Car, motorcycle and small-engine mechanics fit and remove piston rings by spreading the split ring until it passes over the piston. Done with the fingers, this twists or breaks rings and scratches pistons. They need piston ring pliers: a hand tool that takes hold of both ring ends and opens the ring under the control of one hand. Easing the hand must let the ring close gently into its groove, and the empty tool must return by itself, ready for the next ring.

One tool has to serve the common range of rings, without loose parts or setting up. It will lie in damp, oily toolboxes and be handled with greasy hands. It sells as a cheap tool in a crowded market, so cost weighs heavily in every choice. Planned volume is 50,000 a year.

The rings are given. A 50 mm ring is 2.1 mm wide radially, 1.2 to 3 mm thick, with a free gap of 6.5 mm. A 100 mm ring is 4.2 mm wide, up to 6.35 mm thick, with a free gap of 13 mm. The stiffest pulls with about 60 N at its ends when open.

| Item | Target or limit |
|---|---|
| Ring thickness held | 1.2 to 6.35 mm |
| Entry | Closed tool enters the free gap of every ring above |
| Opening where the ring is held | at least 40 mm |
| Squeeze at mid-handle to hold a 60 N ring | at most 60 N |
| Hard squeeze of 80 N on a ring | no permanent bend |
| Squeeze with no ring | at most 5 N |
| Life | 10,000 full squeezes |
| Overall length | at most 220 mm |
| Mass | at most 200 g |
| Corrosion | no rust that hinders use in a damp toolbox |

**Design reasoning**

**What the ring asks for**

The ring sets almost everything. Its ends are between 1.2 and 6.35 mm thick, and the closed tool has to get into a gap of only 6.5 to 13 mm before it can open anything. A 100 mm ring must then grow by about twice its radial width to clear the piston. If it stayed round, that would open its gap by 2π × 4.2 = 26 mm. It bends mostly opposite the gap, so the 40 mm in the brief is a sensible figure.

**Which way the arms go**

Ordinary pliers have crossing arms, and squeezing closes the jaws. I need the reverse. Crossing arms would have to be pulled apart by hand, or need a second pair of links. I let each arm stay on its own side of the centre line and rock about a common pivot, so a handle moving in sends its jaw out. Only a rounded lobe on each arm reaches across to the pivot.

The jaws start with their inner corners touching. Each arm swings 12.4° from handles parallel to jaws shut, and 7.8° the other way until the grip ends meet, 20.2° in all. With the jaw corner 65 mm from the pivot, the opening is about 2 × 65 × sin 20.2° = 45 mm. At 50 mm the same swing would give only 35 mm, so the jaws stay long.

The middle of the grip is 85 mm from the pivot and the ring sits 65.5 mm from it, a lever of 1.3 with the handles parallel. I could use the full 220 mm of length. That would move the grip out by 23 mm and save about a fifth of the effort, but add 10 mm to a hand span that is already about 102 mm with the jaws shut. I stop at 197 mm.

**Holding every thickness in one pocket**

A plain slot 6.35 mm high would let a 1.2 mm ring tilt, and a row of slots fits only the thicknesses it was cut for. I use a wedge-shaped pocket instead. The jaw is its floor. A separate tip, riveted on, forms a back wall and a roof that slopes from the jaw at the inner edge to about 8.8 mm at the outer edge. The ring slides in from outside and stops where the roof is as high as the ring is thick.

The slope matters. At 25° a 6.35 mm ring would stop 6.35 / tan 25° = 13.6 mm from the inner edge, and the closed tool would need a gap of more than 25 mm. At 55° it stops about 5.5 mm in, and the ends sit 9.9 mm apart with the jaws shut. Allowing for the ring's radial width I estimate 11.2 mm, against 13 mm available. The ramp is also skewed by 8°, so once each jaw has swung out by about 4° the ring's own tension draws it toward the back wall.

The wedge tries to lift the roof. A hand force of 80 N at full opening, less 3.5 N for the spring, gives 76.5 × 1.41 = 108 N at the ring, and 108 / tan 55° = 76 N of lift on the straight ramp. The thickest ring touches where the roof begins to level, at about 48°, so without friction it would lift 30% harder. The tip is 1.9 mm DC01 steel. Beside the flange's relief notch, where the base is 14.4 mm wide, the 99 N of lift at 48° causes 99 × 7.7 / 8.7 = 88 MPa in bending. I expect a local peak above 170 MPa once twist and the notch are counted, and soft DC01 can yield from 140 MPa. The hardened tip's yield must be worked out, and the base thickened if it falls short, before a test confirms it. Case-hardening resists wear from the sliding ring ends.

One rivet would let the tip swivel, so a flange bears on the jaw's outer edge. There is none on the inner edge, where it would keep the jaws from closing.

**Two arms from one blank**

Flat arms lapped at the pivot would put the two pocket floors a strip's thickness apart and twist the ring. I press each boss out of plane by 1.37 mm, half the strip plus half the running gap. One arm is turned over, and jaws and handles then share a plane. Shut, the arms overlap out to 15.8 mm from the pivot, and the hollow flat of the boss reaches 16.7 mm, so neither meets the other's step.

Folding the pocket from the arm itself would save a rivet, but the arms would become left- and right-handed and each whole arm would go through hardening. With separate tips both arms are the same S235 blank, 2.66 mm thick, pierced and blanked in a progressive die. Only the pivot punch changes: 7 mm for the front arm, 5 mm for the rear. The process asks for one thickness, rounded corners and a sloped step.

The weakest section in bending is the handle at the spring hole: 80 × (85 − 26.5) / 66 = 71 MPa. The hole raises that locally, and I estimate first yield at a squeeze of about 145 N.

**A pivot that cannot be clamped**

A plain rivet would tighten both arms as it is set. Mine has a 6.85 mm shoulder, 2.81 mm long, on which the front arm turns with 0.15 mm of play across and along the axis. The hollow tail is rolled over to grip only the rear arm against the shoulder. It is cold-headed from C10C, which is cheap at this volume and soft enough to set.

**Return and grips**

A torsion spring of 1.6 mm wire floats between the handles, hooked into a hole in each. It needs no arbor or fasteners. It presses with about 1.6 N at mid-grip when shut and 3.5 N when fully squeezed. Its 11 mm coil then clears the grips by about 0.9 mm.

The grips are soft PVC, 1.3 mm thick, moulded over the plated handles and locked through two 3 mm holes. Dipping would also work, but moulding holds the length and leaves no drips. Arms and tips are tumbled and zinc plated; the pivot rivet and spring are nickel plated. The tip rivets are bought, round head, 4 × 10 mm.

**Putting it together**

The grips are moulded on and the tips riveted to the loose arms. Both arms are then threaded on to the relaxed spring, tail first, because the hooks cannot be turned in afterwards. Pushing the arms together sideways winds the spring and lines up the pivot holes. The pivot rivet goes in from the front, its tail is rolled, and the joint is oiled.

**Check against the brief**

- Ring thickness: met; the pocket runs from nothing to about 8.8 mm.
- Entry: met by estimate for the thickest ring, 11.2 mm of 13. Met only at nominal sizes for a 50 × 3 mm ring: the ramps stand about 5.7 mm apart at its bore, and its radial width adds 2.1 × 6.5 / 25 = 0.5 mm, so 6.2 mm of 6.5. Tolerances must be worked out, then sample rings tried.
- Opening: met, 44 mm between the jaws at the back of the pockets.
- Squeeze for a 60 N ring: met, 60 / 1.41 + 3.5 = 46 N, about 50 N with friction, of 60 N.
- Hard squeeze of 80 N: met by calculation for the arms; not shown for the tip's notch, which is to be worked out and tested.
- Empty squeeze: met, 3.5 N at most.
- Life: to be tested. The spring wire reaches about 1330 MPa, some 65% of its strength, and the coil's curvature adds about 15% at its inner side, so fatigue must be calculated first.
- Length: met, 197 mm at its longest.
- Mass: met, 170 g.
- Corrosion: to be tested.
- Volume and cost: the processes suit 50,000 a year; not costed.

Some weak spots stay open. End play can let one pocket rock by an estimated 0.5 mm, and with strip and shoulder each within 0.05 mm the play itself varies from about 0.02 to 0.22 mm after plating. Beside a 50 mm ring the nose stands about 1.8 mm inside the bore, and the ramp draws the ring away from the nose, so small rings must be opened further or the nose reshaped. The grip ends stop the stroke only at full opening, so the hand alone must keep a small ring from being overspread; I have to ask the buyer whether that will do or a stop must be added. The span is wide for a small hand, and the grip's edge in the palm is only 5.3 mm thick. The web beside the spring hole is 1.95 mm, less than the strip's thickness, and may bulge when punched; if so, the hole must move outward.

design.py (build123d, millimetres) builds the pieces and their assembly, and ends with product, the parts list, where each made piece names the folder of its shop programs. Its other words: bodies: what moves as one, the first standing still; joins: how the copies of a body hold; joints: a tree, each at 0 in the pose drawn; holds_by: the pair that keeps a setting, or hand, or load; flexible: thin and springy; stops: copies that meet at the end of a range; springs: their two ends; order: each copy with the way it comes from, and how far; show: about six seconds of the product at work; stands: false if it is held, hung or bolted down; set: formed after fitting; yearly: how many are made in a year; spec: the ratings, loads, sizes and flows of such a product; turn: leaves its place by turning.

FILE: design.py
"""Piston ring expander pliers: squeezing the handles parts the tips, which hold the ends of the ring."""
from math import asin, atan2, cos, degrees, hypot, radians, sin, tan

from build123d import *


# Arm (the rear one) and front arm: the pivot is the origin, the jaw points to -x, and z = 0 is the middle of the strip
ARM_T = 2.66  # 12 gauge strip, cold-rolled to +-0.05
JAW_IN, JAW_OUT, JAW_END, JAW_SLANT, JAW_CORNER_R = 14, 29.8, -64.5, 13, 1.5
HANDLE_Y, HANDLE_W = 25, 14.5
HANDLE_END, HANDLE_END_R = 127.5, 7  # the steel runs to the end of the grip
# The four knees of the outline: x of the corner, slope of the flank, radius
JAW_OUTER_KNEE, HANDLE_OUTER_KNEE = (-16, 45, 36), (14, 55, 27)
JAW_INNER_KNEE, HANDLE_INNER_KNEE = (-23.5, 52, 34), (20, 68, 13.5)
WAIST_R, LOBE_R = 7, 14.5
BOSS_D, BOSS_SLOPE, BOSS_R = 36, 40, 0.8
SPRING_HOLE, SPRING_HOLE_AT = 3, (26.5, 21)
TIP_RIVET_AT = (-52, 22)
FRONT_HOLE, REAR_HOLE, TIP_HOLE = 7, 5, 4.1  # the two arms differ only in the pivot hole
KEY_HOLE, KEY_X = 3, (72, 112)  # the vinyl runs through these holes, which lock the grip on
EDGE_COIN = 0.8  # chamfers on the jaw's outer edge, which clear the bend of the tip's flange

# Pivot rivet: semi-tubular, with a shoulder. The front arm turns on the shoulder,
# and the hollow tail is rolled over to clamp the rear arm against it
PIVOT_HEAD_D, PIVOT_HEAD_H, HEAD_RIM, HEAD_EDGE_R = 10.5, 2.5, 0.6, 0.25
RADIAL_PLAY, END_PLAY, NECK_R = 0.15, 0.15, 0.1
BORE_D, BORE_DEPTH, CLINCH_D, CLINCH_H = 3.4, 0.5, 7.6, 0.9

# Tip: the origin is on its rivet, on the face of the jaw
TIP_T, TIP_R = 1.9, 0.95  # 14 gauge strip, formed soft and case-hardened
TIP_BACK, TIP_FRONT, TIP_INSET, TIP_CORNER_R = 7.8, -5.8, 0.3, 1
TRIM_STEP, NOSE_STEP_Y = 0.3, 5  # small steps in the back and the nose, where the trimming punches meet
FLANGE_H = 3  # the flange lies on the jaw's outer edge and stops the tip swivelling
RELIEF_L, RELIEF_R = 2, 0.5  # a notch frees the flange's bend from the wall's
# Wall, roof and jaw form a pocket for piston rings 3/64 to 1/4 inch thick. The roof arches down to the jaw in a steep ramp,
# so that the shut tips enter a ring's free gap; the ramp's undercut draws the ring toward the wall
WALL_ANGLE, POCKET_R = 80, 2
RAMP_ANGLE, RAMP_UNDERCUT, ROOF_ANGLE, ARCH_H, ARCH_R = 55, 8, 2, 8.5, 7

# Tip rivet: stock round head
RIVET_D, RIVET_HEAD_D, RIVET_HEAD_H = 4, 7, 2.4

GRIP_START, GRIP_SLANT = 41.5, 8
GRIP_WALL, GRIP_EDGE_R, GRIP_LIP_R = 1.3, 1.8, 0.6

# Spring
WIRE, COIL_D, COIL_X = 1.6, 11, 70.5
KINK_AT, KINK_R = (49, 11), 8
HOOK_R, HOOK_TAIL = 3.2, 7.5
END_CHAMFER = 0.25  # the hooks lie near the fingers
COIL_TURNS, COIL_PITCH = 3, 1.7  # whole turns
PRELOAD = 44  # degrees that the free legs stand wider than drawn
LEG_GAP, HOOK_GAP, HOOK_SEAT = 0.3, 0.9, 0.4  # the hook bears on the outer side of its hole


def slope(angle):
    return tan(radians(angle))


def flanks_meet(left, left_y, right, right_y):
    """Where the flanks that fall from two knees cross."""
    drop = (right[0] - left[0] - (right_y - left_y) / slope(right[1])) / (1 / slope(left[1]) + 1 / slope(right[1]))
    return left[0] + drop / slope(left[1]), left_y - drop


def meeting_angle(x, y, r):
    """The turn of the pivot that brings a rounded end, centred on x, y, against its twin."""
    return 2 * degrees(atan2(y, abs(x)) - asin(r / hypot(x, y)))


def rounded_outline(corners):
    """A sketch through corners given as x, y, radius."""
    with BuildSketch() as outline:
        Polygon(*[corner[:2] for corner in corners], align=None)
        for x, y, r in corners:
            if r:
                fillet(outline.vertices().sort_by_distance((x, y, 0))[0], r)
    return outline.sketch


def jaw_end(y):
    return JAW_END - (y - JAW_IN) * slope(JAW_SLANT)


# Each boss is raised by half the thickness, so that both jaws lie in one plane
FACE_PLAY = END_PLAY / 2
BOSS_RISE = (ARM_T + FACE_PLAY) / 2
BOSS_TOP = ARM_T / 2 + BOSS_RISE
HANDLE_IN, HANDLE_OUT = HANDLE_Y - HANDLE_W / 2, HANDLE_Y + HANDLE_W / 2
ARM_OUTLINE = [
    (JAW_END, JAW_IN, JAW_CORNER_R),
    (JAW_INNER_KNEE[0], JAW_IN, JAW_INNER_KNEE[2]),
    (*flanks_meet(JAW_INNER_KNEE, JAW_IN, HANDLE_INNER_KNEE, HANDLE_IN), LOBE_R),
    (HANDLE_INNER_KNEE[0], HANDLE_IN, HANDLE_INNER_KNEE[2]),
    (HANDLE_END, HANDLE_IN, HANDLE_END_R),
    (HANDLE_END, HANDLE_OUT, HANDLE_END_R),
    (HANDLE_OUTER_KNEE[0], HANDLE_OUT, HANDLE_OUTER_KNEE[2]),
    (*flanks_meet(JAW_OUTER_KNEE, JAW_OUT, HANDLE_OUTER_KNEE, HANDLE_OUT), WAIST_R),
    (JAW_OUTER_KNEE[0], JAW_OUT, JAW_OUTER_KNEE[2]),
    (jaw_end(JAW_OUT), JAW_OUT, JAW_CORNER_R),
]
ARM_HOLES = [(TIP_HOLE, TIP_RIVET_AT), (SPRING_HOLE, SPRING_HOLE_AT), *[(KEY_HOLE, (x, HANDLE_Y)) for x in KEY_X]]


def under_boss(depth, size=1.5 * HANDLE_END):
    """All that lies under the arm's stepped face, taken at a depth below its front."""
    top = (BOSS_D / 2 - depth * slope(BOSS_SLOPE / 2), BOSS_TOP - depth)
    foot = (top[0] + BOSS_RISE / slope(BOSS_SLOPE), top[1] - BOSS_RISE)
    with BuildPart() as form:
        with BuildSketch(Plane.XZ):
            add(rounded_outline([(0, -size, 0), (size, -size, 0), (size, foot[1], 0),
                                 (*foot, BOSS_R + depth), (*top, BOSS_R + ARM_T - depth), (0, top[1], 0)]))
        revolve(axis=Axis.Z)
    return form.part


def coining_tool():
    """It sizes and chamfers the jaw's outer edge, where the tip's flange lies."""
    top = ARM_T / 2 + EDGE_COIN
    half = [(JAW_OUT, top - 2 * EDGE_COIN), (JAW_OUT - 2 * EDGE_COIN, top), (JAW_OUT + ARM_T, top)]
    with BuildPart() as tool:
        with BuildSketch(Plane.YZ.offset(TIP_RIVET_AT[0] + TIP_FRONT)):
            Polygon(*half, *[(y, -z) for y, z in half[::-1]], align=None)
        extrude(amount=TIP_BACK - TIP_FRONT + TRIM_STEP, dir=(1, 0, 0))
    return tool.part


def make_arm(pivot_hole=REAR_HOLE, outline=None):
    with BuildPart() as arm:
        with BuildSketch():
            add(outline or rounded_outline(ARM_OUTLINE))
            for hole, at in [(pivot_hole, (0, 0)), *ARM_HOLES]:
                with Locations(at):
                    Circle(hole / 2, mode=Mode.SUBTRACT)
        extrude(amount=2 * ARM_T, both=True)
        add(under_boss(0), mode=Mode.INTERSECT)
        add([under_boss(ARM_T), coining_tool()], mode=Mode.SUBTRACT)
    return arm.part


def make_front_arm():
    return make_arm(FRONT_HOLE)


# The tip's nose is flush with the end of the jaw
TIP_IN, TIP_OUT = JAW_IN + TIP_INSET - TIP_RIVET_AT[1], JAW_OUT - TIP_RIVET_AT[1]
NOSE_IN, NOSE_STEP, NOSE_OUT = (jaw_end(TIP_RIVET_AT[1] + y) - TIP_RIVET_AT[0] for y in (TIP_IN, NOSE_STEP_Y, TIP_OUT))
FLANGE_FRONT, FLANGE_OUT = TIP_FRONT + RELIEF_R, TIP_OUT + TIP_T
WALL_X = TIP_FRONT - (TIP_R + TIP_T) * slope(WALL_ANGLE / 2)
TIP_OUTLINE = [
    (NOSE_IN, TIP_IN, JAW_CORNER_R), (TIP_BACK - TRIM_STEP, TIP_IN, TIP_CORNER_R), (TIP_BACK - TRIM_STEP, 0, 0), (TIP_BACK, TRIM_STEP, 0),
    (TIP_BACK, FLANGE_OUT, 0), (FLANGE_FRONT, FLANGE_OUT, 0),
    (FLANGE_FRONT, TIP_OUT - TIP_R - RELIEF_R, RELIEF_R), (TIP_FRONT - RELIEF_L, TIP_OUT, TIP_CORNER_R),
    (NOSE_OUT + TRIM_STEP, TIP_OUT, TIP_CORNER_R), (NOSE_STEP + TRIM_STEP, NOSE_STEP_Y + TRIM_STEP, 0), (NOSE_STEP, NOSE_STEP_Y, 0),
]


def under_tip(rise, size=25):
    """All that lies under the tip's formed face, taken at a rise over its underside."""
    run, far = ARCH_H / slope(RAMP_ANGLE), 2 * size
    wall = Plane((WALL_X, 0, 0), z_dir=(slope(WALL_ANGLE), 0, 1)).offset(rise)
    with BuildPart() as form:
        # Ramp and roof, closed at the back by the wall
        with BuildSketch(Pos(WALL_X, TIP_IN) * Rot(Z=-RAMP_UNDERCUT) * Plane.YZ.location):
            add(rounded_outline([(-run, -ARCH_H, 0), (run + far, -ARCH_H, 0),
                                 (run + far, ARCH_H + far * slope(ROOF_ANGLE), 0), (run, ARCH_H, ARCH_R)]))
            offset(amount=rise, kind=Kind.INTERSECTION)
        extrude(amount=far, both=True)
        split(bisect_by=wall, keep=Keep.BOTTOM)
        fillet(form.faces().filter_by(wall).edges().filter_by(GeomType.ELLIPSE), POCKET_R + rise)
        # Base
        with Locations((0, 0, rise - size / 2)):
            Box(far, far, size)
        Box(far, far, far, mode=Mode.INTERSECT)
        fillet(form.edges().filter_by(Plane.XY).sort_by_distance((WALL_X, 0, rise))[0], TIP_R + TIP_T - rise)
        # Flange
        with BuildSketch(Plane.YZ.offset(TIP_FRONT)):
            add(rounded_outline([(0, rise, 0), (TIP_OUT + rise, rise, TIP_R + rise), (TIP_OUT + rise, -size, 0),
                                 (size, -size, 0), (size, size, 0), (0, size, 0)]))
        extrude(amount=far, mode=Mode.SUBTRACT)
    return form.part


def make_right_tip():
    with BuildPart() as tip:
        with BuildSketch(Plane.XY.offset(-FLANGE_H)):
            add(rounded_outline(TIP_OUTLINE))
            Circle(TIP_HOLE / 2, mode=Mode.SUBTRACT)
        extrude(amount=2 * ARCH_H)
        add(under_tip(TIP_T), mode=Mode.INTERSECT)
        add(under_tip(0), mode=Mode.SUBTRACT)
    return tip.part


def make_left_tip():
    with BuildPart() as tip:
        add(make_right_tip().mirror(Plane.XZ))
    return tip.part


SHOULDER_D, SHOULDER_L = FRONT_HOLE - RADIAL_PLAY, ARM_T + END_PLAY
PIVOT_GRIP, RIVET_GRIP = SHOULDER_L + ARM_T, ARM_T + TIP_T


def make_pivot_rivet():
    """As set; the origin is under the head."""
    head, shoulder, tail, bore = PIVOT_HEAD_D / 2, SHOULDER_D / 2, REAR_HOLE / 2, BORE_D / 2
    floor = BORE_DEPTH - PIVOT_GRIP
    with BuildPart() as rivet:
        with BuildSketch(Plane.XZ) as section:
            with BuildLine():
                side = Polyline((head, HEAD_RIM), (head, 0), (shoulder, 0), (shoulder, -SHOULDER_L), (tail, -SHOULDER_L),
                                (tail, -PIVOT_GRIP), (CLINCH_D / 2, -PIVOT_GRIP))
                core = Polyline((0, PIVOT_HEAD_H), (0, floor), (bore, floor), (bore, -PIVOT_GRIP))
                TangentArc(core @ 0, side @ 0, tangent=(1, 0))
                SagittaArc(side @ 1, core @ 1, CLINCH_H)
            make_face()
            fillet(section.vertices().group_by(Axis.X)[-1], HEAD_EDGE_R)
            fillet(section.vertices().sort_by_distance((shoulder, 0, 0))[0], NECK_R)
        revolve(axis=Axis.Z)
    return rivet.part


def make_tip_rivet():
    """As set; the origin is under the head."""
    head = RIVET_HEAD_D / 2
    with BuildPart() as rivet:
        with BuildSketch(Plane.XZ):
            with BuildLine():
                side = Polyline((head, 0), (RIVET_D / 2, 0), (RIVET_D / 2, -RIVET_GRIP), (head, -RIVET_GRIP))
                axis = Line((0, RIVET_HEAD_H), (0, -RIVET_GRIP - RIVET_HEAD_H))
                TangentArc(axis @ 0, side @ 0, tangent=(1, 0))
                TangentArc(axis @ 1, side @ 1, tangent=(1, 0))
            make_face()
        revolve(axis=Axis.Z)
    return rivet.part


GRIP_W, GRIP_T = HANDLE_W + 2 * GRIP_WALL, ARM_T + 2 * GRIP_WALL
GRIP_END_X = HANDLE_END - HANDLE_W / 2


def make_grip():
    """Soft vinyl, in the arm's coordinates."""
    lean, inner, outer = GRIP_W / 2 * slope(GRIP_SLANT), HANDLE_Y - GRIP_W / 2, HANDLE_Y + GRIP_W / 2
    with BuildPart() as grip:
        with BuildSketch():
            with BuildLine():
                side = Polyline((GRIP_END_X, outer), (GRIP_START - lean, outer), (GRIP_START + lean, inner), (GRIP_END_X, inner))
                TangentArc(side @ 1, side @ 0, tangent=(1, 0))
            make_face()
        extrude(amount=GRIP_T / 2, both=True)
        fillet(grip.edges().filter_by(Plane.XY).filter_by_position(Axis.X, GRIP_START + lean, 2 * HANDLE_END), GRIP_EDGE_R)
        fillet(grip.faces().sort_by(Axis.X)[0].edges(), GRIP_LIP_R)
        add(make_arm(), mode=Mode.SUBTRACT)
    return grip.part


# The spring's rear leg, from the coil to the tip of its hook; the front leg is the same, turned over.
# The coil leans, so that each leg passes clear over its grip
COIL_R = (COIL_D - WIRE) / 2
LEG_ANGLE = degrees(atan2(KINK_AT[1], COIL_X - KINK_AT[0]) - asin(COIL_R / hypot(COIL_X - KINK_AT[0], KINK_AT[1])))
COIL_SWEEP = 360 * COIL_TURNS + 180 - 2 * LEG_ANGLE
COIL_H = COIL_PITCH * COIL_SWEEP / 360
COIL_LEAN = Rot(X=-degrees(asin(((GRIP_T + WIRE) / 2 + LEG_GAP - COIL_H / 2) / KINK_AT[1])))
COIL_FOOT = COIL_LEAN * Pos(COIL_X, 0, -COIL_H / 2) * Rot(Z=90 - LEG_ANGLE)
KINK = (COIL_LEAN * Pos(*KINK_AT, -COIL_H / 2)).position
HOOK_IN = Vector(SPRING_HOLE_AT[0], SPRING_HOLE_AT[1] + HOOK_SEAT, KINK.Z)
HOOK_OUT = Vector(HOOK_IN.X, HOOK_IN.Y, (ARM_T + WIRE) / 2 + HOOK_GAP)
TAIL = (HOOK_IN - KINK).normalized()
LEG = [(COIL_FOOT * Pos(X=COIL_R)).position, KINK, HOOK_IN, HOOK_OUT, HOOK_OUT + TAIL * HOOK_TAIL]
LEG_RADII = [KINK_R, HOOK_R, HOOK_R]


def make_spring():
    with BuildLine() as leg:
        FilletPolyline(LEG, radius=LEG_RADII)
    coil = COIL_FOOT * Helix(COIL_PITCH, COIL_H, COIL_R, lefthand=True)
    with BuildPart() as spring:
        with BuildSketch(Plane(LEG[0], z_dir=LEG[1] - LEG[0])) as wire:
            Circle(WIRE / 2)
        rear = sweep(wire.sketch, leg.wire())
        sweep(wire.sketch, coil, is_frenet=True)
        add(Rot(X=180) * rear)
        chamfer(spring.edges().sort_by(Axis.X)[:2], END_CHAMFER)
    return spring.part


# The stroke ends where the corners of the jaws meet, and where the ends of the grips meet
SHUT = meeting_angle(JAW_END + JAW_CORNER_R * slope(45 - JAW_SLANT / 2), JAW_IN + JAW_CORNER_R, JAW_CORNER_R)
SPREAD = -meeting_angle(GRIP_END_X, HANDLE_Y, GRIP_W / 2)

FRONT = Pos(Z=GRIP_T / 2 + LEG_GAP + WIRE)  # the middle plane of jaws and handles
TURNED = FRONT * Rot(X=180)
RIGHT_JAW = FRONT * Pos(*TIP_RIVET_AT, ARM_T / 2)
LEFT_JAW = FRONT * Pos(TIP_RIVET_AT[0], -TIP_RIVET_AT[1], ARM_T / 2)

if __name__ == "__main__":
    grip, tip_rivet = make_grip(), make_tip_rivet()
    assembly = Compound(children=[
        TURNED * make_arm(),  # Arm-1
        FRONT * make_front_arm(),  # Front arm-1
        TURNED * grip,  # Grip-1
        FRONT * grip,  # Grip-2
        LEFT_JAW * make_left_tip(),  # Left tip-1
        RIGHT_JAW * make_right_tip(),  # Right tip-1
        LEFT_JAW * Pos(Z=TIP_T) * tip_rivet,  # Tip rivet-1
        RIGHT_JAW * Pos(Z=TIP_T) * tip_rivet,  # Tip rivet-2
        FRONT * Pos(Z=BOSS_TOP + FACE_PLAY) * make_pivot_rivet(),  # Pivot rivet-1
        FRONT * make_spring(),  # Spring-1
    ])

# The rated load in newtons, at mid-grip and at each tip, where the thickest ring sits; the wedged ring also lifts the roof
HAND_FORCE, RING_FORCE, WEDGE_FORCE = 80, 108, 75
SEAT_X, SEAT_Y, THICKEST_RING = -13.5, -2.5, 6.35

product = {
    "name": "Piston ring expander pliers",
    "yearly": 50000,
    "pieces": {
        "Arm": {"folder": "arm", "material": "mild steel S235", "finish": "zinc steel"},
        "Front arm": {"folder": "front_arm", "material": "mild steel S235", "finish": "zinc steel"},
        "Grip": {"folder": "grip", "material": "PVC", "finish": "#c81e24 plastic"},  # a soft, plasticised grade
        "Left tip": {"folder": "left_tip", "material": "steel DC01", "finish": "zinc steel"},
        "Right tip": {"folder": "right_tip", "material": "steel DC01", "finish": "zinc steel"},
        "Tip rivet": {"bought": f"RIVET {RIVET_D}x{RIVET_GRIP:g}", "finish": "nickel"},  # DIN 660 4 x 10, named by its grip as set
        "Pivot rivet": {"folder": "pivot_rivet", "material": "cold-heading steel C10C", "finish": "nickel", "set": True},
        "Spring": {"folder": "spring", "material": "spring steel", "finish": "nickel", "flexible": True},
    },
    "bodies": {
        "left arm": ["Arm-1", "Grip-1", "Left tip-1", "Tip rivet-1", "Pivot rivet-1"],
        "right arm": ["Front arm-1", "Grip-2", "Right tip-1", "Tip rivet-2"],
    },
    "joins": [["Grip-1", "Arm-1", "overmould"], ["Grip-2", "Front arm-1", "overmould"], ["Pivot rivet-1", "Arm-1", "stake"]],
    "joints": [{"name": "pivot", "type": "hinge", "on": "left arm", "moves": "right arm", "at": FRONT.position,
                "axis": [0, 0, 1], "range": [SPREAD, SHUT], "holds_by": "hand"}],
    "stops": [{"joint": "pivot", "at": SHUT, "between": ["Arm-1", "Front arm-1"]},
              {"joint": "pivot", "at": SPREAD, "between": ["Grip-1", "Grip-2"]}],
    "springs": [{"copy": "Spring-1", "from": ["left arm", (TURNED * Pos(LEG[-1])).position],
                 "to": ["right arm", (FRONT * Pos(LEG[-1])).position]}],
    "order": [
        {"put": ["Arm-1"]},
        {"put": ["Grip-1"], "from": [1, 0, 0], "travel": 95},  # both grips are moulded in place, not slid on
        {"put": ["Left tip-1"], "from": [0, 0, 1], "travel": 15},
        {"put": ["Tip rivet-1"], "from": [0, 0, 1], "travel": 15},  # both tip rivets get their second head once they are in
        {"group": "right arm", "steps": [
            {"put": ["Front arm-1"]},
            {"put": ["Grip-2"], "from": [1, 0, 0], "travel": 95},
            {"put": ["Right tip-1"], "from": [0, 0, 1], "travel": 15},
            {"put": ["Tip rivet-2"], "from": [0, 0, 1], "travel": 15},
        ]},
        # The spring goes in before the pivot is riveted: its hook drops tail first through the hole, and it is swung down
        {"put": ["Spring-1"], "from": [0, 0, 1], "travel": 20,
         "turn": {"at": (TURNED * Pos(*SPRING_HOLE_AT)).position, "axis": [TAIL.Y, TAIL.X, 0], "angle": 75}},
        # The loose arm is threaded likewise on to the relaxed spring; pushing it home winds the spring. Only the push is listed
        {"put": ["@right arm"], "from": [0, 1, 0], "travel": 40},
        {"put": ["Pivot rivet-1"], "from": [0, 0, 1], "travel": 15},
    ],
    "show": [
        {"move": {"pivot": SHUT}, "seconds": 1.2},
        {"move": {"pivot": SPREAD}, "seconds": 2},
        {"move": {"pivot": SHUT}, "seconds": 1.6},
        {"move": {"pivot": 0}, "seconds": 1.2},
    ],
    "stands": False,  # held in the hand
    "spec": {
        "size": [197, 67, None],
        "grams": 170,
        "loads": [{"joint": "pivot", "newtons": HAND_FORCE},
                  *[{"on": tip, "newtons": hypot(RING_FORCE, WEDGE_FORCE), "way": [0, -side * RING_FORCE, WEDGE_FORCE],
                     "at": (jaw * Pos(SEAT_X, side * SEAT_Y, THICKEST_RING)).position}
                    for tip, jaw, side in [("Right tip-1", RIGHT_JAW, 1), ("Left tip-1", LEFT_JAW, -1)]]],
    },
}
